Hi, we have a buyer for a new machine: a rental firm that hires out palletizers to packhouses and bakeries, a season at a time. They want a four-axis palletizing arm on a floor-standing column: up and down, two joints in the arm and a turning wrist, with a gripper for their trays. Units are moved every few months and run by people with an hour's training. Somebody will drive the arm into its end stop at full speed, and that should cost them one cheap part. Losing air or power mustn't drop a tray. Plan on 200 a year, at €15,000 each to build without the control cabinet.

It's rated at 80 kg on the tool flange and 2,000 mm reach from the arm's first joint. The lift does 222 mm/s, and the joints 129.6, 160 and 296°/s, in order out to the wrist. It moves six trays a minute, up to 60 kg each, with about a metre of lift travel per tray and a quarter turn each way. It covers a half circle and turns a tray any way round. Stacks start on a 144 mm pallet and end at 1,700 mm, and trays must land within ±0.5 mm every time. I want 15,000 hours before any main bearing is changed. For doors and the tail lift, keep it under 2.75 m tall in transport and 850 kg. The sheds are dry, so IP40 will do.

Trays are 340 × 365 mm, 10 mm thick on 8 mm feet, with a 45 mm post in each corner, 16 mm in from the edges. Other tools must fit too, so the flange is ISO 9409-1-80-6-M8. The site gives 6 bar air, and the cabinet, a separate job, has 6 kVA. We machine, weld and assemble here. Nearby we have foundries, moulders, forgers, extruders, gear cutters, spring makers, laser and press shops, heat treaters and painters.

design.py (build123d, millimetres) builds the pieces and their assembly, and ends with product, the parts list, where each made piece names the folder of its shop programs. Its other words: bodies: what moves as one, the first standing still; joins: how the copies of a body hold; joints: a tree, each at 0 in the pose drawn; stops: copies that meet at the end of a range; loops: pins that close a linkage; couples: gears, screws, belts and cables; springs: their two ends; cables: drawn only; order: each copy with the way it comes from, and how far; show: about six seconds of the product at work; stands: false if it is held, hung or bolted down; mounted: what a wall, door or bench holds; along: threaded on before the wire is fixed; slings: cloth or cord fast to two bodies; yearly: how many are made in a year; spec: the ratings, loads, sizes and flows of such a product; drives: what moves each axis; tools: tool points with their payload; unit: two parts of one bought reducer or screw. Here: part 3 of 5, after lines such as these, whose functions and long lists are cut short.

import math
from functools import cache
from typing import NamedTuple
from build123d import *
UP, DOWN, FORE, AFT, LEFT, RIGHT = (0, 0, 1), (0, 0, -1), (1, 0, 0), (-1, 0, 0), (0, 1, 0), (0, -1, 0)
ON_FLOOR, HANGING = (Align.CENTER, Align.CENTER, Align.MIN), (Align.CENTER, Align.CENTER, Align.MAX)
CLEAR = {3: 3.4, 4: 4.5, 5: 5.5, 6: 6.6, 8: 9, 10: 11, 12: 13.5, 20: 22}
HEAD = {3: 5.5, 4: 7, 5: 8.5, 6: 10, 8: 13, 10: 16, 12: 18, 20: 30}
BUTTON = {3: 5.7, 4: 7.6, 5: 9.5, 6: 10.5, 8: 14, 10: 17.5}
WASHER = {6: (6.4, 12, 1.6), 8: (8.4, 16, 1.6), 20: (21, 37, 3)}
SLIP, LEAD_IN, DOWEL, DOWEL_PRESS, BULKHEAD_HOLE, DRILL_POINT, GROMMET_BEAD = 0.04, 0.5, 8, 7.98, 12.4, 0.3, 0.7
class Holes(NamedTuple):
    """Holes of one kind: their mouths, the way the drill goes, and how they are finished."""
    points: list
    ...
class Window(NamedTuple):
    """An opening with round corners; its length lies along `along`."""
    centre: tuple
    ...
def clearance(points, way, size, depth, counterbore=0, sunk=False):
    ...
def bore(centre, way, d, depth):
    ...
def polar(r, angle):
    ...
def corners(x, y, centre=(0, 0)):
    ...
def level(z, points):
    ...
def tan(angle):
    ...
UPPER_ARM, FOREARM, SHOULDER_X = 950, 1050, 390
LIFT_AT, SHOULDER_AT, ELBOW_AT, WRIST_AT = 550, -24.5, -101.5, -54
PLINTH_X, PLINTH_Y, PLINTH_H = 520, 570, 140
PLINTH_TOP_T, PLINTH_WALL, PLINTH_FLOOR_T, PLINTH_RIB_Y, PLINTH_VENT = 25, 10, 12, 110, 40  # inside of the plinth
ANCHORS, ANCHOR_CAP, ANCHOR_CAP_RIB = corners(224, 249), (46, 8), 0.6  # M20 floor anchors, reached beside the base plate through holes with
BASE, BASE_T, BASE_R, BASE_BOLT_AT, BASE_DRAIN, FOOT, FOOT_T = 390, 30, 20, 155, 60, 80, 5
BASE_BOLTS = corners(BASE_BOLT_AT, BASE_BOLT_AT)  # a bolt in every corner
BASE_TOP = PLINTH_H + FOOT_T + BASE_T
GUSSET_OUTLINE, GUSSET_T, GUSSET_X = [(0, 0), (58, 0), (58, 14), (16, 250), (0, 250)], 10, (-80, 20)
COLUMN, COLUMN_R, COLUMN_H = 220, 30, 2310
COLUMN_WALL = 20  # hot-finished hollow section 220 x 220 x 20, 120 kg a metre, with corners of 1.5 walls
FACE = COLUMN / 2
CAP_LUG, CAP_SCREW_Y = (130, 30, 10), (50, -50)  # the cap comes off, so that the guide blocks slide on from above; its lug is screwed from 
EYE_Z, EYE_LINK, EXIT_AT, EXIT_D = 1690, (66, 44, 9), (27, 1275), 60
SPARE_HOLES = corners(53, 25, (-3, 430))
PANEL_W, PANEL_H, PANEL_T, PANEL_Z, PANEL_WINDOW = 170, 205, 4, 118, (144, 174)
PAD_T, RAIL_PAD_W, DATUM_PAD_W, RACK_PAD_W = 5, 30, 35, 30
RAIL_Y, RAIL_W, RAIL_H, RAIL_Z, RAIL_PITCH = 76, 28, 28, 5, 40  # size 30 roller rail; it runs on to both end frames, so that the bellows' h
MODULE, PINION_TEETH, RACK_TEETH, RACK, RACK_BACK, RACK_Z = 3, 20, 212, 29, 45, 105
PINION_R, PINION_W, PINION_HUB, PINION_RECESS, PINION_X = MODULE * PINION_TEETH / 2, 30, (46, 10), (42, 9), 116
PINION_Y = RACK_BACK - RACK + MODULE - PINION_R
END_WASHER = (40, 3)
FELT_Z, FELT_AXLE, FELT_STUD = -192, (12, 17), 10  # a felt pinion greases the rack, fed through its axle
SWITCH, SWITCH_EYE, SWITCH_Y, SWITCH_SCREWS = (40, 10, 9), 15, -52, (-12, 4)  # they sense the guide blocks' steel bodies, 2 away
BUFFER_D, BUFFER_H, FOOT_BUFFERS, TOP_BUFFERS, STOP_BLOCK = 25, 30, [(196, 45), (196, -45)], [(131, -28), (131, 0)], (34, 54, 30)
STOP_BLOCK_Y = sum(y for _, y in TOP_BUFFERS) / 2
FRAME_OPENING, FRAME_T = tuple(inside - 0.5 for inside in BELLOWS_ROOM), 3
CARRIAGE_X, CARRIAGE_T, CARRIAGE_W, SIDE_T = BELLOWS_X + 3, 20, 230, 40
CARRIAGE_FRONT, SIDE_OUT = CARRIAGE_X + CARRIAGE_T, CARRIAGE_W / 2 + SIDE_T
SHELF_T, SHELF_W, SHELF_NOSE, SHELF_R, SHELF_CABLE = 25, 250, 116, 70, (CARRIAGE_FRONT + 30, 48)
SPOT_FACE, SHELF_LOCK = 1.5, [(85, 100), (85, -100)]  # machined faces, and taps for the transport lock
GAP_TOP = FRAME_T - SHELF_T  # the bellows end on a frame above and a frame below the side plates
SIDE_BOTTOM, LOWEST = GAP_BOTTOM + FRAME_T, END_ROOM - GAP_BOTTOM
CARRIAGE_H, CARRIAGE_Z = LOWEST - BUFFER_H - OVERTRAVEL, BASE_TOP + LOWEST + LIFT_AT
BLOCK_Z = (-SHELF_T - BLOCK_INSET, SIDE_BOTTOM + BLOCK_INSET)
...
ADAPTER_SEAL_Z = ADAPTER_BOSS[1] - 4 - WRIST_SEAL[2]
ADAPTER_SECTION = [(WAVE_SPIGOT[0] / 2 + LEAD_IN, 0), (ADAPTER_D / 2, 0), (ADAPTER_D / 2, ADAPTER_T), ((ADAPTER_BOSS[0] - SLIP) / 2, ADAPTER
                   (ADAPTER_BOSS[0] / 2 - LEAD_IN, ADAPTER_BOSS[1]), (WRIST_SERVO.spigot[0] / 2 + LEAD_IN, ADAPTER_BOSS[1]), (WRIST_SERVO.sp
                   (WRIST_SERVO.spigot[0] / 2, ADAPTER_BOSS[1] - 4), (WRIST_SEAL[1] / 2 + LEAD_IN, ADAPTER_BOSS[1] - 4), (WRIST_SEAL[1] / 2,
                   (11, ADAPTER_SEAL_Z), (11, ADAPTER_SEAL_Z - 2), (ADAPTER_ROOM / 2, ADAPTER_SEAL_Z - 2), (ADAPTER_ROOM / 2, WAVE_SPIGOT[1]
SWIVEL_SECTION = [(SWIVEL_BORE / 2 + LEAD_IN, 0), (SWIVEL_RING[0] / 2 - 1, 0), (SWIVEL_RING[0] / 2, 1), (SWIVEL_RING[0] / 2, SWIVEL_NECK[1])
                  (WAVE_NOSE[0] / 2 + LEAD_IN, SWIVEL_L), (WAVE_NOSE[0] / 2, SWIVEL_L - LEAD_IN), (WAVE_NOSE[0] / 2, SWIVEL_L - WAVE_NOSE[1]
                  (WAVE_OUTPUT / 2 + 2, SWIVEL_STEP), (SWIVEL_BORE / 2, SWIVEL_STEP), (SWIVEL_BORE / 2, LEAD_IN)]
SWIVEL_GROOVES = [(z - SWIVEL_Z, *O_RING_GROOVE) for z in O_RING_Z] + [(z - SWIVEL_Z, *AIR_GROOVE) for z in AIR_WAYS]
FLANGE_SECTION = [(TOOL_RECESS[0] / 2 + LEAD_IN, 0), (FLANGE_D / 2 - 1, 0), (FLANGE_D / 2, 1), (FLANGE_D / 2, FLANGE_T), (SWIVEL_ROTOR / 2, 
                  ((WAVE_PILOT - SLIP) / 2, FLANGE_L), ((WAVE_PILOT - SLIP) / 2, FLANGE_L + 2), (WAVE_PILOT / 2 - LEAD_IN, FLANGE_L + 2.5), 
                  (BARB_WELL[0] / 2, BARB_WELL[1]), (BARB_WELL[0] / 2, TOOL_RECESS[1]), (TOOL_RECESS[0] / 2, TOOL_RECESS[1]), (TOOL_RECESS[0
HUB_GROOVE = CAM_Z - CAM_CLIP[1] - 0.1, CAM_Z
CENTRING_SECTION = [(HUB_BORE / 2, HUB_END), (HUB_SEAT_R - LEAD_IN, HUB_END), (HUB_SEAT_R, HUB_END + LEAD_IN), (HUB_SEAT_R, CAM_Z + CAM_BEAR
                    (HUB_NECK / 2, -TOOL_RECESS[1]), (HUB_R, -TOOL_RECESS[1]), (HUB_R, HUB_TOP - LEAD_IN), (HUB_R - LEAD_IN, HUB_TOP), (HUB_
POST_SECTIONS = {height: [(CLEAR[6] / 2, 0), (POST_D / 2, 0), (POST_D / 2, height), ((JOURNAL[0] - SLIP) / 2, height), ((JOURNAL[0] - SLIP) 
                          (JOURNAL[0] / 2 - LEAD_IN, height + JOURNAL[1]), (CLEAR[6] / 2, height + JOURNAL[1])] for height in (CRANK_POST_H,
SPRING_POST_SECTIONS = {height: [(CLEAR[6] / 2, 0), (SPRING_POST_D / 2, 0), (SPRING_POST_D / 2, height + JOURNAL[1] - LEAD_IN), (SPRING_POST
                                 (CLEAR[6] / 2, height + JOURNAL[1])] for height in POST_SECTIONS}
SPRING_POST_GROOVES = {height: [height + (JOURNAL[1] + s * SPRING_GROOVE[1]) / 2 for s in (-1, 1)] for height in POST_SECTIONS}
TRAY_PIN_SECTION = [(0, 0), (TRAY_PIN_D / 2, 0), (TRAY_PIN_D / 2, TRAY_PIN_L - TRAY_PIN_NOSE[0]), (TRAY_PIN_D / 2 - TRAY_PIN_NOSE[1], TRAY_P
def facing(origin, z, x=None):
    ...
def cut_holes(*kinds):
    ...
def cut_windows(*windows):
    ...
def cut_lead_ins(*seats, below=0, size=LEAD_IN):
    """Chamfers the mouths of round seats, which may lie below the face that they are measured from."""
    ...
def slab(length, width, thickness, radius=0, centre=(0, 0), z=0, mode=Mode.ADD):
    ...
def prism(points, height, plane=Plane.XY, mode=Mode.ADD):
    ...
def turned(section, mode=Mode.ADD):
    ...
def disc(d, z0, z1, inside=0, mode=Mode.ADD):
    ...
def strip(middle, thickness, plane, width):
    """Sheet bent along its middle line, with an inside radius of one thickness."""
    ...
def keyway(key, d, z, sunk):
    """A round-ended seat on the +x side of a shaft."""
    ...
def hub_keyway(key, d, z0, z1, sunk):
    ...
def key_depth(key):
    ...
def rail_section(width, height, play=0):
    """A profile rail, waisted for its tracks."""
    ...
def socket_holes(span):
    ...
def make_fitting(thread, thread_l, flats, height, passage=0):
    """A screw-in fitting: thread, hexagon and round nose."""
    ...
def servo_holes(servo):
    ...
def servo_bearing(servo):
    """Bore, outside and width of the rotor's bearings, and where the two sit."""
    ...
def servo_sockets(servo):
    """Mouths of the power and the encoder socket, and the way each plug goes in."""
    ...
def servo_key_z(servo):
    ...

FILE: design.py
def make_gearbox_output():
    journal = (GEARBOX_BEARING[0] - SLIP) / 2
    with BuildPart() as piece:
        turned([(0, GEARBOX_SHAFT_END), (GEARBOX_SHAFT / 2, GEARBOX_SHAFT_END), (GEARBOX_SHAFT / 2, GEARBOX_COLLAR), (journal, GEARBOX_COLLAR), (journal, 8 + SLIP), (41, 8 + SLIP),
                (41, 44 - SLIP), (8.5, 44 - SLIP), (8.5, 20), (0, 20)])
        keyway(PINION_KEY, GEARBOX_SHAFT, PINION_KEY_Z, key_depth(PINION_KEY))
        cut_holes(GEARBOX_SHAFT_TAP)
    return piece.part


def make_gearbox_input():
    d, length = LIFT_SERVO.shaft
    with BuildPart() as piece:
        turned([(0, 20 + SLIP), (8, 20 + SLIP), (8, 45), (20, 45), (20, GEARBOX_L - 7), (d / 2, GEARBOX_L - 7), (d / 2, GEARBOX_L - length), (0, GEARBOX_L - length)])
        hub_keyway(LIFT_SERVO.key, d, GEARBOX_L - length, GEARBOX_L, key_depth(LIFT_SERVO.key))
    return piece.part


def make_shoulder_case():
    (d0, z0), (d1, z1), (d2, z2) = SHOULDER_CASE
    inner, outer, width = SHOULDER_BEARING
    a, b = SHOULDER_BEARING_Z
    seat, rim = SHOULDER_SEAL[1] / 2, SHOULDER_SEAL_Z + SHOULDER_SEAL[2]
    with BuildPart() as piece:
        turned([(seat - 3, SHOULDER_SEAL_Z), (seat, SHOULDER_SEAL_Z), (seat, rim), (seat + 6, rim), (seat + 6, 3.5),
                (SHOULDER_SPIGOT / 2 - SLIP / 2, 3.5), (SHOULDER_SPIGOT / 2 - SLIP / 2, 0), (d0 / 2, 0), (d0 / 2, 2 - z0), (d0 / 2 - 2, -z0), (d1 / 2, -z0), (d1 / 2, 2 - z1), (d1 / 2 - 2, -z1),
                (d2 / 2, -z1), (d2 / 2, 3 - z2), (d2 / 2 - 3, -z2), (SHOULDER_OUTPUT / 2 + 0.2, -z2), (SHOULDER_OUTPUT / 2 + 0.2, b), (outer / 2, b), (outer / 2, b + width), (outer / 2 - 7, b + width),
                (outer / 2 - 7, a), (outer / 2, a), (outer / 2, a + width), (inner / 2 + 6, a + width), (inner / 2 + 6, -4), (seat - 3, -4)])
        disc(SHOULDER_O_RING + 4.7, -1.5, 0, SHOULDER_O_RING - 0.7, Mode.SUBTRACT)
        cut_holes(SHOULDER_CASE_TAPS, *SHOULDER_PORTS, *SHOULDER_DUCTS)
    return piece.part


def make_shoulder_carrier():
    inner, _, width = SHOULDER_BEARING
    a, b = SHOULDER_BEARING_Z
    r, floor = inner / 2 - SLIP / 2, SHELF_T - INPUT_GEAR_L - 16
    with BuildPart() as piece:
        turned([(19, -5), (r + 5, -5), (r + 5, a + width + SLIP), (r, a + width + SLIP), (r, a - 1), (r + 8, a - 1), (r + 8, b + width + 1), (r, b + width + 1), (r, b - SLIP),
                (SHOULDER_OUTPUT / 2, b - SLIP), (SHOULDER_OUTPUT / 2, -SHOULDER_L), (SHOULDER_PILOT / 2, -SHOULDER_L), (SHOULDER_PILOT / 2, 4 - SHOULDER_L), (0, 4 - SHOULDER_L), (0, floor), (19, floor)])
        cut_holes(*SHOULDER_OUTPUT_HOLES)
    return piece.part


def make_input_gear():
    d, length = SHOULDER_SERVO.shaft
    with BuildPart() as piece:
        turned([(CLEAR[6] / 2, -INPUT_GEAR_L), (12, -INPUT_GEAR_L), (12, -length - 5), (SHOULDER_SEAL[0] / 2, -length - 3), (SHOULDER_SEAL[0] / 2, -5.5), (d / 2, -5.5), (d / 2, -length), (CLEAR[6] / 2, -length)])
        hub_keyway(SHOULDER_SERVO.key, d, -length, 0, key_depth(SHOULDER_SERVO.key))
        with Locations((0, 0, -INPUT_GEAR_L)), PolarLocations(12, 15):
            Box(6, 2.2, 15, align=ON_FLOOR, mode=Mode.SUBTRACT)
    return piece.part


def make_elbow_case():
    inner, outer, width = ELBOW_MAIN_BEARING
    a, b = ELBOW_BEARING_Z
    (body, length), mouth = ELBOW_BODY, RING_DUCT_R + 4
    with BuildPart() as piece:
        turned([(mouth, SEAT_DEPTH - 0.5), (ELBOW_SPIGOT / 2 - SLIP / 2, SEAT_DEPTH - 0.5), (ELBOW_SPIGOT / 2 - SLIP / 2, 0), (RING_D / 2, 0), (RING_D / 2, 1 - ELBOW_FLANGE), (RING_D / 2 - 1, -ELBOW_FLANGE),
                (body / 2, -ELBOW_FLANGE), (body / 2, 1 - length), (body / 2 - 1, -length), (ELBOW_OUTPUT / 2 + 0.2, -length), (ELBOW_OUTPUT / 2 + 0.2, b), (outer / 2, b),
                (outer / 2, b + width), (outer / 2 - 5, b + width), (outer / 2 - 5, a), (outer / 2, a), (outer / 2, a + width), (inner / 2 + 5, a + width), (inner / 2 + 5, -1), (mouth, -1)])
        disc(ELBOW_O_RING + 4.7, -1.5, 0, ELBOW_O_RING - 0.7, Mode.SUBTRACT)
        cut_holes(ELBOW_CASE_HOLES, RING_SCREW_HOLES)
    return piece.part


def make_elbow_carrier():
    inner, _, width = ELBOW_MAIN_BEARING
    a, b = ELBOW_BEARING_Z
    r, seat, room, cup, step = inner / 2 - SLIP / 2, PAD_PILOT_H + 0.1 - ELBOW_L, HOLLOW_GEAR / 2 + 1.5, FOOT_BEARING[1] / 2, FOOT_BEARING_Z + FOOT_BEARING[2]
    with BuildPart() as piece:
        turned([(room + LEAD_IN, -1.5), (r + 3, -1.5), (r + 3, a + width + SLIP), (r, a + width + SLIP), (r, b - SLIP), (ELBOW_OUTPUT / 2, b - SLIP), (ELBOW_OUTPUT / 2, -ELBOW_L), (ELBOW_PILOT / 2, -ELBOW_L),
                (ELBOW_PILOT / 2, seat), (GUARD[1] / 2 + 0.1, seat), (GUARD[1] / 2 + 0.1, FOOT_SEAL_Z), (cup, FOOT_SEAL_Z), (cup, step - LEAD_IN), (cup + LEAD_IN, step),
                (room, step), (room, -1.5 - LEAD_IN)])
        disc(GUARD[1] + 3.2, GUARD_O_RING_Z - ELBOW_L - 1.35, GUARD_O_RING_Z - ELBOW_L + 1.35, mode=Mode.SUBTRACT)
        cut_holes(*ELBOW_OUTPUT_HOLES)
    return piece.part


def make_hollow_shaft():
    d, clip, (low, high) = ELBOW_BEARING[0], RING_PULLEY_Z + PULLEY_W, HOLLOW_GEAR_Z
    foot, end, land = FOOT_BEARING[0] / 2, FOOT_SEAL_Z + 1, ELBOW_SEAL[0] / 2
    with BuildPart() as piece:
        turned([(HOLLOW_BORE / 2, end), (foot - LEAD_IN, end), (foot, end + 1.5), (foot, low), (HOLLOW_GEAR / 2, low), (HOLLOW_GEAR / 2, high),
                (land, high), (land, PULLEY_BEARING_Z - 2), (land - 0.7, PULLEY_BEARING_Z), (d / 2, PULLEY_BEARING_Z), (d / 2, clip + 4.5), (d / 2 - LEAD_IN, clip + 5), (HOLLOW_BORE / 2, clip + 5)])
        disc(d, clip, clip + CIRCLIP_OUT[1] + 0.1, CIRCLIP_OUT[0], Mode.SUBTRACT)
        keyway(HOLLOW_KEY, d, clip - PULLEY_W / 2, key_depth(HOLLOW_KEY))
    return piece.part


def make_wave_case():
    inner, outer, width = WAVE_BEARING
    (d, length), top, spigot, nose = WAVE_CASE, WAVE_BEARING_Z + width, (WAVE_SPIGOT[0] - SLIP) / 2, (WAVE_NOSE[0] - SLIP) / 2
    with BuildPart() as piece:
        turned([(WAVE_SPLINE / 2, WAVE_SPIGOT[1]), (spigot, WAVE_SPIGOT[1]), (spigot, 0), (d / 2, 0), (d / 2, -length), (nose, -length), (nose, -length - WAVE_NOSE[1]),
                (inner / 2 + 2, -length - WAVE_NOSE[1]), (inner / 2 + 2, WAVE_BEARING_Z), (outer / 2, WAVE_BEARING_Z), (outer / 2, top), (inner / 2 + 4, top), (inner / 2 + 4, top + 3), (WAVE_SPLINE / 2, top + 3)])
        disc(WAVE_O_RING + 4.7, -1.5, 0, WAVE_O_RING - 0.7, Mode.SUBTRACT)
        cut_holes(clearance(level(0, WAVE_SCREWS), DOWN, 5, length))
    return piece.part


def make_flexspline():
    r, top, cup = (WAVE_BEARING[0] - SLIP) / 2, WAVE_BEARING_Z + WAVE_BEARING[2] + SLIP, WAVE_SPLINE / 2 - 0.3
    with BuildPart() as piece:
        turned([(cup - 1, -1), (cup, -1), (cup, top + 2), (r + 3, top + 2), (r + 3, top), (r, top), (r, WAVE_BEARING_Z - SLIP), (r + 1, WAVE_BEARING_Z - SLIP), (r + 1, -WAVE_CASE[1]),
                (WAVE_OUTPUT / 2, -WAVE_CASE[1]), (WAVE_OUTPUT / 2, -WAVE_L), (WAVE_PILOT / 2, -WAVE_L), (WAVE_PILOT / 2, 3 - WAVE_L), (0, 3 - WAVE_L), (0, WAVE_CUP_Z), (cup - 1, WAVE_CUP_Z)])
        cut_holes(WAVE_OUTPUT_TAPS)
    return piece.part


def make_wave_generator():
    d, end, rim, hub = WRIST_SERVO.shaft[0], ADAPTER_BOSS[1] - WRIST_SERVO.shaft[1], WAVE_SPLINE / 2 - 1.6, ADAPTER_SEAL_Z - 2.5
    with BuildPart() as piece:
        turned([(CLEAR[5] / 2, GENERATOR_END), (rim, GENERATOR_END), (rim, -2), (13, -2), (13, hub), (d / 2, hub), (d / 2, end), (CLEAR[5] / 2, end)])
        hub_keyway(WRIST_SERVO.key, d, end, hub, key_depth(WRIST_SERVO.key))
    return piece.part


def make_ring(inside, outside, width):
    with BuildPart() as piece:
        disc(outside, 0, width, inside)
    return piece.part


def make_bearing_ring(bearing, outer):
    """Inner or outer ring of a thin ball bearing."""
    inside, outside, width = bearing
    track = (inside + outside) / 2
    with BuildPart() as piece:
        disc(outside, 0, width, track + 2.5) if outer else disc(track - 2.5, 0, width, inside)
        if outer:
            disc(track + 3, 0.5, width - 0.5, track - 2.5 + 2 * SLIP)
    return piece.part


def make_lip_seal(shaft, outside, width):
    """DIN 3760 form A, and the slim ring that goes with a drawn cup."""
    # The rim is sold 0.2 over its seat and the lip 1 under its shaft; both are drawn as fitted
    r, wall = shaft / 2, min(1.5, (outside - shaft) / 8)
    lip, rim = r + 4 * wall / 3, outside / 2 - wall
    with BuildPart() as piece:
        turned([(r, 2 * wall / 3), (lip, 0), (lip, width - wall), (rim, width - wall), (rim, 0), (outside / 2, 0), (outside / 2, width), (r + wall / 2, width), (r + wall / 2, 5 * wall / 3)])
    return piece.part


def make_o_ring(inside, cord=2):
    with BuildPart() as piece:
        Torus((inside + cord) / 2, cord / 2)
    return piece.part


def make_circlip(inside, outside, thickness):
    with BuildPart() as piece:
        disc(outside, 0, thickness, inside)
        slab(outside / 2, 5, thickness, centre=(-outside / 4, 0), mode=Mode.SUBTRACT)
    return piece.part


def pulley_radius(teeth):
    return teeth * BELT_PITCH / 2 / math.pi - 0.57


def make_pulley(teeth, d, key, hub):
    r = pulley_radius(teeth)
    with BuildPart() as piece:
        with BuildSketch():
            Circle(r)
            with PolarLocations(r - 0.6, teeth):
                Circle(1.55, mode=Mode.SUBTRACT)
        extrude(amount=PULLEY_W)
        for z in (0, PULLEY_W - 1.5):
            disc(2 * r + 6, z, z + 1.5)
        if hub:
            disc(34, PULLEY_W, PULLEY_W + hub)
            cut_holes(PULLEY_TAP)
        Hole(d / 2)
        hub_keyway(key, d, 0, PULLEY_W + hub, key_depth(key))
    return piece.part


def make_belt():
    with BuildPart() as piece:
        for grow, mode in (BELT_T, Mode.ADD), (0, Mode.SUBTRACT):
            small, large = (pulley_radius(teeth) + grow for teeth in PULLEY_TEETH)
            lean = 90 + math.degrees(math.asin((large - small) / BELT_SPAN))
            (ax, ay), (bx, by) = polar(small, lean), polar(large, lean)
            with BuildSketch() as loop:
                with BuildLine():
                    ThreePointArc((ax, ay), (-small, 0), (ax, -ay))
                    ThreePointArc((BELT_SPAN + bx, by), (BELT_SPAN + large, 0), (BELT_SPAN + bx, -by))
                    Line((ax, ay), (BELT_SPAN + bx, by))
                    Line((ax, -ay), (BELT_SPAN + bx, -by))
                make_face()
            extrude(loop.sketch, BELT_W, dir=UP, mode=mode)
    return piece.part


# ---- Arms
def arm_section(ends, radius, hollow):
    with BuildSketch(Plane.YZ.offset(ends[0])) as section:
        with Locations((0, -ARM_H / 2)):
            RectangleRounded(ARM_W, ARM_H, radius)
            if hollow:
                RectangleRounded(ARM_W - 2 * ARM_WALL, ARM_ROOM, radius - ARM_WALL, mode=Mode.SUBTRACT)
    extrude(section.sketch, ends[1] - ends[0], dir=FORE)


def make_upper_arm():
    with BuildPart() as piece:
        arm_section(UPPER_ENDS, ARM_R, hollow=True)
        cut_windows(RING_SEAT, *UPPER_WINDOWS)
        cut_lead_ins(RING_SEAT)
        cut_holes(*UPPER_HOLES)
    return piece.part


def make_forearm():
    with BuildPart() as piece:
        arm_section(FORE_ENDS, ARM_R, hollow=True)
        cut_windows(ADAPTER_SEAT, *FORE_WINDOWS)
        cut_lead_ins(ADAPTER_SEAT)
        cut_holes(*FORE_HOLES)
    return piece.part


def make_shoulder_root():
    with BuildPart() as piece:
        arm_section(SHOULDER_ROOT, ROOT_R, hollow=False)
        cut_windows(SHOULDER_NECK, CLAMP_POCKET, SHOULDER_PASSAGE, SHOULDER_ROOT_SEAT)
        cut_lead_ins(SHOULDER_PASSAGE, PASSAGE_MOUTH, size=PASSAGE_CHAMFER)
        cut_lead_ins(SHOULDER_ROOT_SEAT)
        cut_holes(*SHOULDER_ROOT_HOLES)
    return piece.part


def make_elbow_root():
    with BuildPart() as piece:
        arm_section(ELBOW_ROOT, ROOT_R, hollow=False)
        cut_windows(ELBOW_NECK, ELBOW_PASSAGE, ELBOW_ROOT_SEAT)
        cut_lead_ins(ELBOW_PASSAGE, size=PASSAGE_CHAMFER)
        cut_lead_ins(ELBOW_ROOT_SEAT)
        cut_holes(*ELBOW_ROOT_HOLES)
    return piece.part


def make_seat_pad(length, seat, holes):
    with BuildPart() as piece:
        slab(length, SEAT_PAD_W, SEAT_PAD_T, 10)
        Hole((seat.width + SEAT_PAD_RELIEF) / 2)
        cut_holes(holes)
    return piece.part


def make_ring_pad():
    return make_seat_pad(RING_PAD_L, RING_SEAT, RING_PAD_HOLES)


def make_adapter_pad():
    return make_seat_pad(ADAPTER_PAD_L, ADAPTER_SEAT, ADAPTER_PAD_HOLES)


def make_shoulder_pad():
    with BuildPart() as piece:
        turned(SHOULDER_PAD_SECTION)
        cut_holes(*SHOULDER_PAD_HOLES)
    return piece.part


def make_elbow_pad():
    with BuildPart() as piece:
        turned(ELBOW_PAD_SECTION)
        cut_holes(*ELBOW_PAD_HOLES)
    return piece.part


def make_elbow_ring():
    with BuildPart() as piece:
        turned(RING_SECTION)
        for groove in RING_GROOVES:
            disc(CIRCLIP_IN[0], *groove, mode=Mode.SUBTRACT)
        cut_holes(*RING_HOLES, *RING_PORTS, *RING_DUCTS)
    return piece.part


def make_guard_tube():
    with BuildPart() as piece:
        turned(GUARD_SECTION)
    return piece.part


def make_pulley_spacer():
    with BuildPart() as piece:
        turned(SPACER_SECTION)
    return piece.part


def make_stop_bar():
    half = [(STOP_BAR_X + dx, STOP_BAR_HALF + dx * tan(ELBOW_STOP)) for dx in (STOP_BAR[0] / 2, -STOP_BAR[0] / 2)]
    with BuildPart() as piece:
        prism(half + [(x, -y) for x, y in reversed(half)], STOP_BAR[1], Plane.XY.offset(-STOP_BAR[1]))
        cut_holes(*STOP_BAR_TAPS)
    return piece.part


def make_stop_pin():
    with BuildPart() as piece:
        disc(STOP_PIN[0], -ARM_WALL, STOP_PIN[1])
    return piece.part


def make_motor_plate():
    with BuildPart() as piece:
        slab(*MOTOR_PLATE, 4)
        cut_windows(MOTOR_PLATE_SEAT, *[Window((*p, 0), UP, CLEAR[8] + 2 * MOTOR_PLATE_PLAY, CLEAR[8], CLEAR[8] / 2, MOTOR_PLATE[2]) for p in MOTOR_PLATE_SCREWS])
        cut_holes(MOTOR_PLATE_TAPS)
        cut_lead_ins(MOTOR_PLATE_SEAT)
    return piece.part


def make_jack_block():
    with BuildPart() as piece:
        slab(JACK_BLOCK[1], JACK_BLOCK[2], JACK_BLOCK[0], centre=(0, JACK_BLOCK[2] / 2))
        cut_holes(*JACK_HOLES)
    return piece.part


def make_end_plate():
    with BuildPart() as piece:
        slab(ARM_W + 2, ARM_H, END_PLATE_T, ARM_R)
        cut_holes(END_PLATE_HOLES)
    return piece.part


def make_tail_plate():
    with BuildPart() as piece:
        add(make_end_plate())
        slab(*TAIL_SLOT, END_PLATE_T, TAIL_SLOT[1] / 2, mode=Mode.SUBTRACT)
    return piece.part


def make_harness_clamp():
    with BuildPart() as piece:
        slab(*CLAMP, 2)
        cut_windows(Window((-CLAMP[0] / 2, 0, ARM_H / 2 - ARM_WALL), FORE, *CLAMP_OPENING, 8, CLAMP[0], LEFT))
        cut_holes(CLAMP_TAP)
    return piece.part


def make_belt_guard():
    (start, floor, end), (width, height, t) = BELT_GUARD_X, BELT_GUARD
    y, low = (width - t) / 2, 2 * t + COVER_RELIEF
    with BuildPart() as piece:
        strip([(-y, height), (-y, t / 2), (y, t / 2), (y, height)], t, Plane.YZ.offset(floor), end - floor)
        for s in (1, -1):
            slab(floor - start, t, height - low, centre=((start + floor) / 2, s * y), z=low)
        cut_holes(BELT_GUARD_TAPS)
    return piece.part


def make_pulley_lid():
    with BuildPart() as piece:
        slab(*LID, 4, (LID_X, 0))
        with Locations((UPPER_ARM, 0)):
            Hole(LID_HOLE / 2)
        cut_holes(LID_HOLES, LID_HOLES._replace(points=level(LID[2], LID_FIXINGS)))
    return piece.part


def make_elbow_connector():
    """A mated pair of frames with their power, signal and air modules."""
    with BuildPart() as piece:
        slab(*CONNECTOR, 3)
        slab(0.5, CONNECTOR[1], 1, z=CONNECTOR[2] - 1, mode=Mode.SUBTRACT)
        cut_holes(CONNECTOR_HOLES)
    return piece.part


def make_access_cover():
    with BuildPart() as piece:
        slab(*ACCESS, ACCESS[1] / 2)
        cut_holes(ACCESS_HOLES)
    return piece.part


def make_oval_cover():
    with BuildPart() as piece:
        slab(*OVAL, OVAL[1] / 2)
        cut_holes(OVAL_HOLES)
    return piece.part


def make_elbow_cover():
    (length, width, height), t = ELBOW_COVER, COVER_T
    x, y, z = (length - t) / 2, (width - t) / 2, height - t / 2
    with BuildPart() as piece:
        strip([(-y, 0), (-y, z), (y, z), (y, 0)], t, Plane.YZ.offset(2 * t - length / 2), length - 4 * t)
        strip([(-x, 2 * t), (-x, z), (x, z), (x, 2 * t)], t, Plane.XZ.offset(2 * t + COVER_RELIEF - width / 2), width - 4 * t - 2 * COVER_RELIEF)
        for s in (1, -1):
            strip([(s * x, 4 * t), (s * x, t / 2), (s * (length / 2 + COVER_TAB[0]), t / 2)], t, Plane.XZ.offset(-COVER_TAB[1] / 2), COVER_TAB[1])
        cut_holes(ELBOW_COVER_HOLES)
    return piece.part


def make_wrist_cover():
    t = COVER_T
    y, front = ARM_W / 2 + WRIST_COVER_PLAY + t / 2, FORE_ENDS[1] + WRIST_COVER_PLAY + t / 2
    with BuildPart() as piece:
        strip([(-y, -ARM_H), (-y, t / 2), (y, t / 2), (y, -ARM_H)], t, Plane.YZ.offset(WRIST_COVER_X), front - 1.5 * t - WRIST_COVER_X)
        strip([(front - 4 * t, t / 2), (front, t / 2), (front, -ARM_H)], t, Plane.XZ.offset(1.5 * t + COVER_RELIEF - y), 2 * (y - 1.5 * t - COVER_RELIEF))
        slab(WRIST_SERVO.side + 2, WRIST_SERVO.side + 2, t, 3, (FOREARM, 0), mode=Mode.SUBTRACT)
        cut_holes(WRIST_COVER_HOLES)
    return piece.part


def make_service_plate():
    with BuildPart() as piece:
        slab(*SERVICE, 3)
        cut_holes(SERVICE_HOLES, VALVE_HOLES, Holes(level(0, [SIGNAL_SOCKET, AIR_OUTLET]), UP, BULKHEAD_HOLE, SERVICE[2]))
    return piece.part


def make_valve():
    with BuildPart() as piece:
        slab(*VALVE, 2, z=-VALVE[2])
        cut_holes(VALVE_TAPS)
    return piece.part

# ---- Wrist and gripper
def make_wrist_adapter():
    with BuildPart() as piece:
        turned(ADAPTER_SECTION)
        cut_holes(*ADAPTER_HOLES, *ADAPTER_PORTS, *ADAPTER_DUCTS)
    return piece.part


def make_swivel_housing():
    with BuildPart() as piece:
        turned(SWIVEL_SECTION)
        disc(WAVE_CASE[0], SWIVEL_RING[1], SWIVEL_NECK[1], SWIVEL_NECK[0], Mode.SUBTRACT)
        for z, d, width in SWIVEL_GROOVES:
            disc(d, z - width / 2, z + width / 2, mode=Mode.SUBTRACT)
        cut_holes(*SWIVEL_HOLES, *SWIVEL_PORTS, *SWIVEL_DUCTS)
    return piece.part


def make_tool_flange():
    with BuildPart() as piece:
        turned(FLANGE_SECTION)
        cut_holes(*FLANGE_HOLES, FLANGE_OUTLETS, *FLANGE_DUCTS)
    return piece.part


def make_slip_ring_rotor():
    parting, height = SLIP_RING
    with BuildPart() as piece:
        disc(parting, 0, height, SWIVEL_ROTOR + SLIP)
        disc(parting + 6, 2, height - 2, parting)
        with Locations(LEAD_AT):
            Cylinder(LEAD_BOSS[0] / 2 - 0.1, LEAD_BOSS[1], align=HANGING)
    return piece.part


def make_slip_ring_stator():
    parting, height = SLIP_RING
    with BuildPart() as piece:
        disc(SWIVEL_RING[0], 0.5, height, parting + 2 * SLIP)
        disc(parting + 6 + 2 * SLIP, 2 - SLIP, height - 2 + SLIP, mode=Mode.SUBTRACT)
        with Locations(*level(height, SLIP_RING_PINS)):
            Cylinder((SLIP_RING_PIN_D - SLIP) / 2, 4.5, align=ON_FLOOR)
    return piece.part


def make_centring_ring():
    with BuildPart() as piece:
        turned(CENTRING_SECTION)
        disc(HUB_NECK, *HUB_GROOVE, CAM_CLIP[0], Mode.SUBTRACT)
    return piece.part


def make_gripper_blank():
    with BuildPart() as piece:
        slab(*GRIPPER, 3)
        cut_windows(GRIPPER_OPENING, bore((*LEAD_AT, 0), UP, LEAD_OPENING, GRIPPER[2]))
    return piece.part


def make_gripper_plate():
    with BuildPart() as piece:
        add(make_gripper_blank())
        cut_windows(GRIPPER_SEAT, GRIPPER_CHANNEL)
        cut_holes(*GRIPPER_HOLES)
        cut_lead_ins(GRIPPER_SEAT)
    return piece.part


def make_cam_plate():
    with BuildPart() as piece:
        with BuildSketch() as outline:
            Polygon(*CAM_HALF, *[(-x, -y) for x, y in CAM_HALF], align=None)
            fillet(outline.vertices(), CAM_R)
        extrude(amount=CAM_T)
        cut_windows(CAM_OPENING, CAM_SEAT, *CAM_SLOTS)
        cut_holes(CAM_TAPS, CAM_BOLT_HOLES)
        cut_lead_ins(CAM_SEAT)
    return piece.part


def make_cam_follower():
    d, height = FOLLOWER
    with BuildPart() as piece:
        turned([(0, 2 - JAW_T), (3, 2 - JAW_T), (3, 0), (6, 0), (6, 0.6), (d / 2, 0.6), (d / 2, height - LEAD_IN), (d / 2 - LEAD_IN, height), (0, height)])
    return piece.part


def make_post(height):
    with BuildPart() as piece:
        turned(POST_SECTIONS[height])
    return piece.part


def make_spring_post(height):
    with BuildPart() as piece:
        turned(SPRING_POST_SECTIONS[height])
        disc(SPRING_POST_D, *SPRING_POST_GROOVES[height], SPRING_GROOVE[0], Mode.SUBTRACT)
    return piece.part


def make_lock_spring():
    start = SPRING_D - SPRING_WIRE
    with BuildPart() as piece:
        disc(SPRING_D, start, SPRING_L - start, SPRING_D - 2 * SPRING_WIRE)
        for middle, turn in (SPRING_D / 2, start), (SPRING_L - SPRING_D / 2, SPRING_L - start - 2):
            slab(start, 2, 2, z=turn)
            with Locations(facing((0, 0, middle), LEFT)):
                Torus(start / 2, SPRING_WIRE / 2)
    return piece.part


def make_mini_rail():
    length, width, height = MINI_RAIL
    with BuildPart() as piece:
        prism(rail_section(width, height), length, Plane.YZ.offset(-length / 2))
        cut_holes(MINI_RAIL_HOLES)
    return piece.part


def make_mini_block():
    length, width, height = MINI_BLOCK
    with BuildPart() as piece:
        slab(length, width, height - 4, z=4)
        prism(rail_section(*MINI_RAIL[1:], SLIP), length, Plane.YZ.offset(-length / 2), Mode.SUBTRACT)
        cut_holes(MINI_BLOCK_TAPS)
    return piece.part


def make_jaw():
    with BuildPart() as piece:
        prism(JAW_HALF + [(x, -y) for x, y in reversed(JAW_HALF)], JAW_T)
        cut_holes(JAW_SCREW_HOLES, FOLLOWER_TAP, JAW_TAPS)
    return piece.part


def make_leg():
    thickness, width, length = LEG
    with BuildPart() as piece:
        prism([(0, 0), (thickness, 0), (thickness, -length), (-LEG_TOE[0], -length), (-LEG_TOE[0], LEG_TOE[1] - length), (0, LEG_TOE[1] - length)], width, Plane.XZ.offset(-width / 2))
        chamfer(piece.edges().filter_by(Axis.Y).group_by(Axis.X)[0], TOE_CHAMFER)
        slab(LEG_REBATE, width, JAW_T + LEG_PLAY, centre=(LEG_REBATE / 2, 0), z=LEG_JAW_Z - (JAW_T + LEG_PLAY) / 2, mode=Mode.SUBTRACT)
        cut_holes(LEG_HOLES)
    return piece.part


def make_tray_pin():
    with BuildPart() as piece:
        turned(TRAY_PIN_SECTION)
        cut_holes(TRAY_PIN_TAP)
    return piece.part


def make_tray_sensor():
    with BuildPart() as piece:
        slab(*TRAY_SENSOR, 2)
        cut_windows(Window((0, 0, TRAY_SENSOR[2]), DOWN, 14, 7, 3.5, 0.5))
        cut_holes(TRAY_SENSOR_HOLES)
    return piece.part


def cylinder_eye(x, reach):
    """A bushed eye at x, on a shank that runs on to x + reach."""
    d, thickness = CYLINDER_EYE
    slab(abs(reach) + d, d, thickness, d / 2, (x + reach / 2, 0), -thickness / 2)
    cut_holes(Holes([(x, 0, -thickness / 2)], UP, JOURNAL[0], thickness))


def make_cylinder():
    """A flat cylinder with an oval piston."""
    length, width, height = CYLINDER
    with BuildPart() as piece:
        slab(length, width, height, 3, (CYLINDER_BACK + length / 2, 0), -height / 2)
        cylinder_eye(0, CYLINDER_BACK)
        with Locations(*[facing((x, width / 2, 0), LEFT) for x in CYLINDER_PORTS]):
            Cylinder(PORT_BOSS[0] / 2, PORT_BOSS[1], align=ON_FLOOR)
        cut_windows(Window((PISTON_X, 0, 0), FORE, *CYLINDER_ROOM, CYLINDER_ROOM[1] / 2, PISTON_T + PISTON_STROKE, LEFT))
        cut_holes(Holes([(PISTON_X, 0, 0)], FORE, ROD_D + SLIP, length), CYLINDER_TAPS)
    return piece.part


def make_air_throttle():
    """A hollow screw that holds the needle, and a ring with the hose's socket, which swivels on it."""
    (d, height), (outlet, reach) = THROTTLE, THROTTLE_OUTLET
    middle = height / 2
    with BuildPart() as piece:
        add(make_fitting(5, 4, 8, height))
        disc(d, middle - d / 2, middle + d / 2)
        with Locations(facing((0, 0, middle), FORE)):
            Cylinder(outlet / 2, reach, align=ON_FLOOR)
        cut_holes(Holes([(0, 0, -4)], UP, 2.5, 6 + middle), Holes([(reach, 0, middle)], AFT, 2, reach, head=(4, 11)))
        cut_windows(Window((0, 0, height), DOWN, 4, 0.8, 0.4, 1))
    return piece.part


def make_piston():
    with BuildPart() as piece:
        with BuildSketch(Plane.YZ.offset(PISTON_X)):
            SlotOverall(*[size - SLIP for size in CYLINDER_ROOM])
        extrude(amount=PISTON_T)
        with Locations(facing((PISTON_X, 0, 0), FORE)):
            Cylinder(ROD_D / 2, CYLINDER_L - PISTON_X, align=ON_FLOOR)
        cylinder_eye(CYLINDER_L, -4)
    return piece.part


def make_cylinder_switch():
    length, width, height = CYLINDER_SWITCH
    with BuildPart() as piece:
        slab(length, width, height, 1, (PISTON_X + (PISTON_T + PISTON_STROKE) / 2, -(CYLINDER[1] + width) / 2), -height / 2)
    return piece.part


# ---- Standard fasteners
@cache
def make_screw(standard, size, length):
    r, tip = size / 2, min(0.12 * size, 0.6)
    head = {"ISO4762": lambda: [(r, 0), (HEAD[size] / 2, 0), (HEAD[size] / 2, 0.9 * size), (HEAD[size] / 2 - 0.1 * size, size), (0, size)],
            "ISO7380": lambda: [(r, 0), (BUTTON[size] / 2, 0), (BUTTON[size] / 2, 0.08 * size), (0.43 * BUTTON[size], 0.27 * size), (0.42 * size, 0.55 * size), (0, 0.55 * size)],
            "ISO10642": lambda: [(r, -0.62 * size), (1.12 * size, 0), (0, 0)],
            "ISO4026": lambda: [(r, 0), (0, 0)]}[standard]()
    with BuildPart() as piece:
        turned([(0, -length), (r - tip, -length), (r, tip - length), *head])
        with BuildSketch(Plane.XY.offset(head[-1][1])):
            RegularPolygon(size * (0.4 if standard == "ISO4762" else 0.27), 6, major_radius=False)
        extrude(amount=-size * (0.55 if standard == "ISO4762" else 0.35), mode=Mode.SUBTRACT)
    return piece.part


def make_nut(size, flats, height):
    with BuildPart() as piece:
        with BuildSketch():
            RegularPolygon(flats / 2, 6, major_radius=False)
            Circle(size / 2, mode=Mode.SUBTRACT)
        extrude(amount=height)
    return piece.part


def make_dowel(length):
    r = DOWEL / 2
    with BuildPart() as piece:
        turned([(0, 0), (r - 0.8, 0), (r, 0.8), (r, length - 0.8), (r - 0.8, length), (0, length)])
    return piece.part


# ---- Where everything sits
def seats(frame, holes, lift=0):
    """Where the heads of the screws bear in these holes."""
    sunk = (holes.head[1] if holes.head else 0) - lift
    return [frame * facing(Vector(p) + Vector(holes.way) * sunk, -Vector(holes.way)) for p in holes.points]


def front(x, z, y=0):
    return facing((x, y, z), FORE, LEFT)


def upright(x, y, z):
    return facing((x, y, z), FORE, UP)


def in_mesh(frame):
    """The frame turned so that a pinion on it meshes with the rack."""
    return frame * Rot(0, 0, math.degrees((BASE_TOP + RACK_Z - frame.position.Z) % (MODULE * math.pi) / PINION_R) - 90)


def key_seat(frame, key, d, z):
    return frame * Pos(d / 2 - key_depth(key), 0, z)


def servo_key(frame, servo):
    return key_seat(frame, servo.key, servo.shaft[0], servo_key_z(servo))


ON_BASE, ON_COLUMN = Pos(0, 0, BASE_TOP - BASE_T), Pos(0, 0, BASE_TOP)
COLUMN_TOP, GUIDE_X = BASE_TOP + COLUMN_H, FACE + PAD_T
ON_CAP = Pos(0, 0, COLUMN_TOP)
ON_RAILS = [upright(GUIDE_X, y, BASE_TOP + RAIL_Z) for y in (RAIL_Y, -RAIL_Y)]
ON_RACK = upright(GUIDE_X, 0, BASE_TOP + RACK_Z)
ON_SWITCHES = [facing((FACE, SWITCH_Y, BASE_TOP + z), FORE, (0, 0, -way)) for z, way in SWITCH_ENDS]
ON_BLOCKS = [facing((GUIDE_X, y, CARRIAGE_Z + z), FORE, inward) for z, inward in zip(BLOCK_Z[::-1], (UP, DOWN)) for y in (RAIL_Y, -RAIL_Y)]
ON_GREASE_ELBOWS = [block * facing(BLOCK_PORT.points[0], FORE, UP) for block in ON_BLOCKS]
ON_CARRIAGE_FRAMES = [Pos(0, 0, CARRIAGE_Z - SHELF_T), facing((0, 0, CARRIAGE_Z + SIDE_BOTTOM), DOWN, FORE)]
ON_END_FRAMES = [ON_COLUMN, facing((0, 0, COLUMN_TOP), DOWN, FORE)]
ON_PANEL = facing((-FACE, 0, BASE_TOP + PANEL_Z), AFT, RIGHT)
ON_BIG_SOCKET, ON_SMALL_SOCKET, ON_HATCH = (ON_PANEL * Pos(*at, PANEL_T) for at in (BIG_SOCKET[0], SMALL_SOCKET[0], HATCH_AT))
ON_BOARD = ON_HATCH * facing((0, 0, HATCH[2] - BOARD_LIFT), DOWN, FORE)
ON_FIXED = front(FIXED_X, FIXED_Z)
ON_PORT = ON_FIXED * facing((*PORT_AT, 0), DOWN, FORE)
ON_CARRIAGE = Pos(0, 0, CARRIAGE_Z)
ON_PLATE, ON_MOVING = front(CARRIAGE_X, CARRIAGE_Z), front(MOVING_X, CARRIAGE_Z)
ON_ADJUSTER = front(CARRIAGE_FRONT, CARRIAGE_Z + DRIVE_Z)
ON_GEARBOX = upright(CARRIAGE_FRONT + ADJUSTER_T, PINION_Y, CARRIAGE_Z + DRIVE_Z)
ON_LIFT_MOTOR = ON_GEARBOX * Pos(0, 0, GEARBOX_L)
ON_FELT_AXLE = upright(CARRIAGE_X, PINION_Y, CARRIAGE_Z + FELT_Z)
ON_PINION, ON_FELT = in_mesh(ON_GEARBOX), in_mesh(ON_FELT_AXLE)
PINION_END = GEARBOX_COLLAR - PINION_HUB[1] - PINION_W
ON_SHELF = Pos(SHOULDER_X, 0, CARRIAGE_Z - SHELF_T)
ON_REDUCER, ON_SHOULDER_MOTOR = ON_SHELF * Pos(0, 0, SPOT_FACE), ON_SHELF * Pos(0, 0, SHELF_T - SPOT_FACE)
ON_UPPER = Pos(SHOULDER_X, 0, UPPER_Z) * Rot(0, 0, SHOULDER_AT)
ON_BUFFER_SEATS = [Pos(SHOULDER_X, 0, UPPER_Z - ARM_H / 2) * Rot(0, 0, s * SHOULDER_STOP) * facing((SHOULDER_STOP_R, s * (ARM_W / 2 + SHOULDER_BUFFER.length), 0), (0, -s, 0), FORE) for s in (-1, 1)]
ON_MOTOR_PLATE = ON_UPPER * Pos(ELBOW_MOTOR_X, 0, 0)
ON_ELBOW_MOTOR = ON_MOTOR_PLATE * Pos(0, 0, MOTOR_PLATE[2])
ON_STOP_BAR, ON_CONNECTOR = ON_UPPER * Pos(UPPER_ARM, 0, -ARM_H), ON_UPPER * Pos(CONNECTOR_X, 0, LID[2])
ON_RING = ON_STOP_BAR * Pos(0, 0, -SEAT_PAD_T - RING_T)
ON_PULLEY = ON_UPPER * Pos(UPPER_ARM, 0, PULLEY_Z)
ON_OVAL = ON_UPPER * facing((OVAL_X, -ARM_W / 2, -ARM_H / 2), RIGHT, FORE)
ON_FORE = ON_UPPER * Pos(UPPER_ARM, 0, -ELBOW_DROP) * Rot(0, 0, ELBOW_AT)
ON_SERVICE = ON_FORE * Pos(SERVICE_X, 0, 0)
ON_ADAPTER = ON_FORE * Pos(FOREARM, 0, -ARM_H - SEAT_PAD_T - ADAPTER_T)
ON_WRIST_MOTOR = ON_ADAPTER * Pos(0, 0, ADAPTER_BOSS[1])
ON_SWIVEL = ON_ADAPTER * Pos(0, 0, -WAVE_CASE[1] - SWIVEL_L)
ON_TOOL = ON_FORE * Pos(FOREARM, 0, -TOOL_DROP) * Rot(0, 0, WRIST_AT)
ON_GRIPPER = ON_TOOL * Pos(0, 0, -GRIPPER[2])
ON_JAWS = [ON_TOOL * Rot(0, 0, angle) * Pos(LEG_X, 0, 0) for angle in (0, 180)]
ON_MINI_RAILS = [ON_GRIPPER * facing((*p, 0), DOWN, FORE) for p in corners(*MINI_RAIL_AT)]
ON_CAM, ON_CYLINDER = ON_TOOL * Pos(0, 0, CAM_Z) * Rot(0, 0, CAM_OPEN), ON_TOOL * Pos(*CYLINDER_PIVOT, CYLINDER_Z) * Rot(0, 0, CYLINDER_AT)
ON_SLIP_RING, ON_TRAY_SENSOR = ON_FORE * Pos(FOREARM, 0, FLANGE_T - TOOL_DROP), ON_GRIPPER * facing((*TRAY_SENSOR_AT, 0), DOWN, FORE)
SPRING_POSTS = [Vector(*p, CYLINDER_Z) for p in (SPRING_ANCHOR, polar(CRANK_R, SPRING_POST_AT))]
SPRING_WAY = (SPRING_POSTS[1] - SPRING_POSTS[0]).normalized()
ON_SPRING = ON_TOOL * facing(SPRING_POSTS[0] - SPRING_WAY * HOOK_REACH, SPRING_WAY, SPRING_WAY.cross(Vector(UP)))
ON_TAIL, ON_UPPER_END = (ON_UPPER * facing((x, 0, -ARM_H / 2), way, LEFT) for x, way in ((SHOULDER_ROOT[0], AFT), (UPPER_ENDS[1], FORE)))
ON_ACCESS = ON_UPPER * facing((ACCESS_X, 0, -ARM_H), DOWN, FORE)
EARTH = {"frame": ON_COLUMN * facing(COLUMN_EARTH_TAP.points[0], AFT, UP), "carriage": ON_SHELF * Pos(CARRIAGE_EARTH_TAP.points[0]),
         "upper arm": ON_UPPER * facing(UPPER_EARTH_TAP.points[0], UP, AFT) * Pos(0, 0, ARM_WALL), "forearm": ON_FORE * facing(FORE_EARTH_TAP.points[0], UP, AFT) * Pos(0, 0, ARM_WALL)}
JACK_SCREW_L, BELT_SCREW_L = 60, 25


def on_sides(x, z, y, sides=(-1, 1)):
    return [facing((x, s * y, CARRIAGE_Z + z), (0, s, 0)) for s in sides]


def earth_places(link):
    return {"Earth lug": [EARTH[link]], "Earth screw": [EARTH[link] * Pos(0, 0, EARTH_LUG[1])]}


def clamp_places(arm, hole):
    return {"Harness clamp": [arm * Pos(hole.points[0]) * Pos(0, 0, ARM_WALL)], "Clamp screw": seats(arm, hole)}


def post_places(name, spring_post, frame, taps, height):
    """A post for the cylinder and one for the spring, each on a screw and washer."""
    top, (first, second) = height + JOURNAL[1], seats(frame, taps)
    return {name: [first], spring_post: [second], "Post washer": seats(frame, taps, top), f"{name} screw": seats(frame, taps, top + WASHER[6][2])}


def jaw_places(side):
    jaw = side * Pos(0, 0, JAW_Z - JAW_T)
    legs = [side * Pos(0, s * LEG_Y, LEG_TOP) for s in (1, -1)]
    screws = [seats(leg, LEG_HOLES) for leg in legs]
    return {"Jaw": [jaw], "Jaw screw": seats(jaw, JAW_SCREW_HOLES), "Cam follower": [side * Pos(JAW_TAIL, 0, JAW_Z)], "Leg": legs,
            "Jaw block": [side * facing((MINI_BLOCK_X, s * MINI_RAIL_AT[1], -GRIPPER[2]), DOWN, FORE) for s in (1, -1)],
            "Leg screw": [p for leg in screws for p in leg[:-1]], "Tray pin": [leg * facing((0, 0, TRAY_PIN_Z), AFT) for leg in legs], "Tray pin screw": [leg[-1] for leg in screws]}


def servo_places(name, frame, servo):
    power, encoder = (seats(frame, socket) for socket in servo_sockets(servo))
    brake = {f"{name} brake": [frame]} if servo.brake else {}
    return {f"{name} stator": [frame], f"{name} motor bearing": [frame * Pos(0, 0, z) for z in servo_bearing(servo)[1]], f"{name} encoder": [frame], **brake,
            f"{name} motor screw": seats(frame, servo_holes(servo)), f"{name} power plug": power, f"{name} encoder plug": encoder}


BODIES = {
    "frame": {
        "Plinth floor": [Pos()],
        "Plinth side": [front(x, (PLINTH_H - PLINTH_TOP_T) / 2) for x in (-PLINTH_X / 2, PLINTH_X / 2 - PLINTH_WALL)],
        "Plinth end": [facing((0, y, (PLINTH_H - PLINTH_TOP_T) / 2), RIGHT, FORE) for y in (PLINTH_Y / 2, PLINTH_WALL - PLINTH_Y / 2)],
        "Plinth rib": [facing((0, s * PLINTH_RIB_Y + PLINTH_WALL / 2, (PLINTH_H - PLINTH_TOP_T + PLINTH_FLOOR_T) / 2), RIGHT, FORE) for s in (1, -1)],
        "Plinth top": [Pos(0, 0, PLINTH_H - PLINTH_TOP_T)],

        "Anchor cap": [Pos(*p, PLINTH_H) for p in ANCHORS],
        "Foot pad": [Pos(*p, PLINTH_H) for p in BASE_BOLTS],
        "Base plate": [ON_BASE],
        "Base washer": seats(ON_BASE, BASE_BOLT_HOLES),
        "Base bolt": seats(ON_BASE, BASE_BOLT_HOLES, WASHER[20][2]),
        "Column": [ON_COLUMN],
        "Gusset": [facing((x - s * GUSSET_T / 2, s * FACE, BASE_TOP), (s, 0, 0), (0, s, 0)) for s in (-1, 1) for x in GUSSET_X],
        "Cap": [ON_CAP],
        "Cap lug": [facing((FACE - COLUMN_WALL - CAP_LUG[2], 0, COLUMN_TOP - CAP_LUG[1] / 2), FORE, LEFT)],
        "Cap screw": seats(ON_COLUMN, CAP_SCREW_HOLES),
        "Stop block": [Pos(FACE, STOP_BLOCK_Y, COLUMN_TOP - STOP_BLOCK[2])],
        "Rail pad": [ON_RAILS[0] * Pos(0, 0, -PAD_T)],
        "Plain rail pad": [ON_RAILS[1] * Pos(0, 0, -PAD_T)],
        "Rack pad": [upright(FACE, RACK_PAD_Y, BASE_TOP + RACK_Z)],
        "Rail": ON_RAILS,
        "Rail screw": [p for rail in ON_RAILS for p in seats(rail, RAIL_HOLES)],
        "Rack": [ON_RACK],
        "Rack screw": seats(ON_RACK, RACK_HOLES),
        "Rack dowel": seats(ON_RACK, RACK_DOWEL_HOLES, -42),
        "Limit switch": ON_SWITCHES,
        "Switch screw": [p for switch in ON_SWITCHES for p in seats(switch, SWITCH_HOLES)],
        "Lead grommet": seats(ON_COLUMN, LEAD_HOLES),
        "Lift buffer": [*[Pos(*p, BASE_TOP) for p in FOOT_BUFFERS], *[facing((*p, COLUMN_TOP - STOP_BLOCK[2]), DOWN) for p in TOP_BUFFERS]],
        "End frame": ON_END_FRAMES,
        "End frame screw": [p for frame in ON_END_FRAMES for p in seats(frame, END_FRAME_HOLES)],
        **earth_places("frame"),
        "Eye bolt": [ON_COLUMN * facing(hole.points[0], -Vector(hole.way), FORE) for hole in EYE_HOLES],
        "Blanking screw": [facing((SPARE_HOLES[3][0], -FACE, BASE_TOP + SPARE_HOLES[3][1]), RIGHT)],
        "Column grommet": [facing((EXIT_AT[0], -FACE, BASE_TOP + EXIT_AT[1]), RIGHT, FORE)],
        "Fixed bracket": [ON_FIXED],
        "Fixed bracket screw": seats(ON_FIXED, FIXED_FOOT_HOLES),
        "Entry frame": [ON_PORT],
        "Entry frame screw": seats(ON_PORT, PORT_FRAME_HOLES),
        "Spare gland": [ON_FIXED * facing((*PORT_GLAND, 0), DOWN)],
        "Fixed chain end": [Pos(CHAIN_FIXED_X, CHAIN_Y, CHAIN_FIXED_TOP)],
        "Cable chain": [Pos(0, CHAIN_Y, 0)],
        "Chain screw": seats(ON_FIXED, FIXED_CHAIN_HOLES),
        "Connector panel": [ON_PANEL],
        "Panel screw": seats(ON_PANEL, PANEL_SCREW_HOLES),
        "Power socket": [ON_BIG_SOCKET],
        "Signal socket": [ON_SMALL_SOCKET],
        "Socket screw": seats(ON_BIG_SOCKET, socket_holes(BIG_SOCKET[1])) + seats(ON_SMALL_SOCKET, socket_holes(SMALL_SOCKET[1])),
        "Air bulkhead": [ON_PANEL * Pos(*p, PANEL_T) for p in AIR_INLETS],
        "Bulkhead nut": [ON_PANEL * facing((*p, 0), DOWN) for p in AIR_INLETS] + [ON_FIXED * Pos(*PORT_GLAND, FIXED_T)],
        "Battery hatch": [ON_HATCH],
        "Hatch screw": seats(ON_HATCH, HATCH_HOLES),
        "Standoff": [ON_HATCH * facing(p, DOWN) for p in HATCH_POSTS.points],
        "Battery board": [ON_BOARD],
        "Board screw": seats(ON_BOARD, BOARD_HOLES)},
    "carriage": {
        "Guide block": ON_BLOCKS,
        "Grease elbow": ON_GREASE_ELBOWS,
        "Block nipple": [p for elbow in ON_GREASE_ELBOWS for p in seats(elbow, GREASE_ELBOW_TAP)],
        "Carriage plate": [ON_PLATE],
        **{name: [facing((CARRIAGE_X - BLOCK_PAD_T, y, CARRIAGE_Z + BLOCK_PAD_Z), FORE, DOWN)] for name, y in (("Block pad", RAIL_Y), ("Plain block pad", -RAIL_Y))},
        "Side plate": [facing((0, y, CARRIAGE_Z), RIGHT, FORE) for y in (SIDE_T - SIDE_OUT, SIDE_OUT)],
        "Shoulder plate": [ON_SHELF],
        "Stop lug": [facing((0, y + LUG_T / 2, CARRIAGE_Z), RIGHT, FORE) for _, y in TOP_BUFFERS],
        "Buffer seat": [Pos(0, 0, -BUFFER_SEAT_DROP) * seat for seat in ON_BUFFER_SEATS],
        "Sight block": [ON_SHELF * Pos(*SIGHT_AT, SHELF_T) * Rot(0, 0, 90)],
        "Block screw": seats(ON_PLATE, BLOCK_SCREW_HOLES),
        "Carriage grommet": [ON_CARRIAGE * Pos(SHELF_CABLE[0], 0, 0)],
        **earth_places("carriage"),
        "Carriage frame": ON_CARRIAGE_FRAMES,
        "Carriage frame screw": [p for frame in ON_CARRIAGE_FRAMES for p in seats(frame, CARRIAGE_FRAME_HOLES)],
        "Lower bellows": [Pos(0, 0, BASE_TOP + FRAME_T)],
        "Upper bellows": [Pos(0, 0, CARRIAGE_Z + GAP_TOP)],
        "Felt axle": [ON_FELT_AXLE],
        "Grease nipple": seats(ON_PLATE, FELT_TAP),
        "Port plug": on_sides(*SIDE_PORT, SIDE_OUT),
        "Grease plug": [p for at in SIDE_PLUGS for p in on_sides(*at, SIDE_OUT)] + seats(ON_REDUCER, SHOULDER_PORTS[1]),
        "Reducer nipple": seats(ON_REDUCER, SHOULDER_PORTS[0]),
        "Shoulder buffer": ON_BUFFER_SEATS,
        "Adjusting plate": [ON_ADJUSTER],
        "Slot washer": [ON_ADJUSTER * Pos(*p, ADJUSTER_T) for p in ADJUSTER_SCREWS],
        "Adjusting plate screw": [ON_ADJUSTER * Pos(*p, ADJUSTER_T + WASHER[8][2]) for p in ADJUSTER_SCREWS],
        "Jack screw": on_sides(*JACK_SCREW_AT, ADJUSTER_W / 2 + JACK_SCREW_L),
        "Jack nut": on_sides(*JACK_SCREW_AT, SIDE_OUT),
        "Gearbox housing": [ON_GEARBOX],
        "Gearbox bearing": [ON_GEARBOX * Pos(0, 0, z) for z in GEARBOX_BEARING_Z],
        "Gearbox screw": seats(ON_ADJUSTER, ADJUSTER_HOLES),
        **servo_places("Lift", ON_LIFT_MOTOR, LIFT_SERVO),
        "Shoulder reducer case": [ON_REDUCER],
        "Shoulder main bearing": [ON_REDUCER * Pos(0, 0, z) for z in SHOULDER_BEARING_Z],
        "Shoulder O ring": [ON_REDUCER * Pos(0, 0, -0.5)],
        "Shoulder case screw": seats(ON_SHELF, SHOULDER_CASE_HOLES),
        "Shoulder seal": [ON_REDUCER * Pos(0, 0, SHOULDER_SEAL_Z)],
        **servo_places("Shoulder", ON_SHOULDER_MOTOR, SHOULDER_SERVO),
        "Moving bracket": [ON_MOVING],
        "Moving bracket screw": seats(ON_MOVING, MOVING_FOOT_HOLES),
        "Moving chain end": [Pos(MOVING_X - CHAIN_T / 2, CHAIN_Y, CARRIAGE_Z + CHAIN_MOVING_TOP) * Rot(0, 0, 180)],
        "Chain screw": seats(ON_MOVING, MOVING_CHAIN_HOLES)},
    "pinion": {
        "Gearbox output": [ON_PINION],
        "Pinion key": [key_seat(ON_PINION, PINION_KEY, GEARBOX_SHAFT, PINION_KEY_Z)],
        "Pinion": [ON_PINION * Pos(0, 0, PINION_END)],
        "End washer": [ON_PINION * facing((0, 0, PINION_END + PINION_RECESS[1]), DOWN)],
        "Pinion screw": [ON_PINION * facing((0, 0, PINION_END + PINION_RECESS[1] - END_WASHER[1]), DOWN)]},
    "felt pinion": {"Felt pinion": [ON_FELT * Pos(0, 0, PINION_X - CARRIAGE_X)]},
    "lift rotor": {"Lift rotor": [ON_LIFT_MOTOR], "Motor key": [servo_key(ON_LIFT_MOTOR, LIFT_SERVO)], "Gearbox input": [ON_GEARBOX]},
    "shoulder rotor": {
        "Shoulder rotor": [ON_SHOULDER_MOTOR],
        "Motor key": [servo_key(ON_SHOULDER_MOTOR, SHOULDER_SERVO)],
        "Shoulder input gear": [ON_SHOULDER_MOTOR],
        "Input gear screw": [ON_SHOULDER_MOTOR * facing((0, 0, -INPUT_GEAR_L), DOWN)]},
    "upper arm": {
        "Shoulder reducer carrier": [ON_UPPER * Pos(0, 0, SHOULDER_PAD_T + SHOULDER_L)],
        "Upper arm": [ON_UPPER],
        "Shoulder root block": [ON_UPPER],
        "Ring pad": [ON_RING * Pos(0, 0, RING_T)],
        "Shoulder pad": [ON_UPPER],
        "Shoulder dowel": [ON_UPPER * Pos(*SHOULDER_DOWEL, (SHOULDER_PAD_T - SHOULDER_DOWEL_L) / 2)],
        "Shoulder bolt": seats(ON_UPPER, SHOULDER_BOLT_HOLES),
        "Access cover": [ON_ACCESS],
        "Access screw": seats(ON_ACCESS, ACCESS_HOLES),
        **clamp_places(ON_UPPER, CLAMP_HOLES[0]),
        "Tail plate": [ON_TAIL],
        "Tail grommet": [ON_TAIL * Pos(0, 0, END_PLATE_T)],
        "End plate": [ON_UPPER_END],
        "End plate screw": seats(ON_TAIL, END_PLATE_HOLES) + seats(ON_UPPER_END, END_PLATE_HOLES),
        "Plug screw": [ON_UPPER * Pos(PLUG_SCREW_X, 0, 0)],
        **earth_places("upper arm"),
        "Oval cover": [ON_OVAL],
        "Oval cover screw": seats(ON_OVAL, OVAL_HOLES),
        "Air elbow": [ON_UPPER * Pos(*p, 0) for p in AIR_ELBOWS],
        "Arm grommet": [ON_UPPER * Pos(CABLE_HOLE[0], 0, 0)],
        "Motor plate": [ON_MOTOR_PLATE],
        "Slot washer": [ON_ELBOW_MOTOR * Pos(*p, 0) for p in MOTOR_PLATE_SCREWS],
        "Motor plate screw": [ON_ELBOW_MOTOR * Pos(*p, WASHER[8][2]) for p in MOTOR_PLATE_SCREWS],
        "Jack block": [ON_UPPER * front(JACK_X - JACK_BLOCK[0] / 2, 0)],
        "Belt screw": [ON_MOTOR_PLATE * front(MOTOR_PLATE[0] / 2 + BELT_SCREW_L, JACK_Z)],
        "Belt nut": [ON_UPPER * front(JACK_X + JACK_BLOCK[0] / 2, JACK_Z)],
        **servo_places("Elbow", ON_ELBOW_MOTOR, ELBOW_SERVO),
        "Belt": [ON_MOTOR_PLATE * Pos(0, 0, PULLEY_Z + (PULLEY_W - BELT_W) / 2)],
        "Belt guard": [ON_UPPER * Pos(0, 0, ARM_WALL - ARM_H)],
        "Belt guard screw": seats(ON_UPPER, BELT_GUARD_HOLES),
        "Riser grommet": [ON_UPPER * Pos(RISER_AT[0], s * RISER_AT[1], 0) for s in (1, -1)],
        "Pulley lid": [ON_UPPER],
        "Lid screw": seats(ON_UPPER, LID_HOLES),
        "Lid grommet": [ON_UPPER * Pos(UPPER_ARM, 0, LID[2])],
        "Elbow connector": [ON_CONNECTOR],
        "Connector screw": seats(ON_CONNECTOR, CONNECTOR_HOLES),
        "Elbow ring": [ON_RING],
        "Elbow ring screw": seats(ON_RING, RING_SCREW_HOLES),
        "Reducer nipple": seats(ON_RING, RING_PORTS[0]),
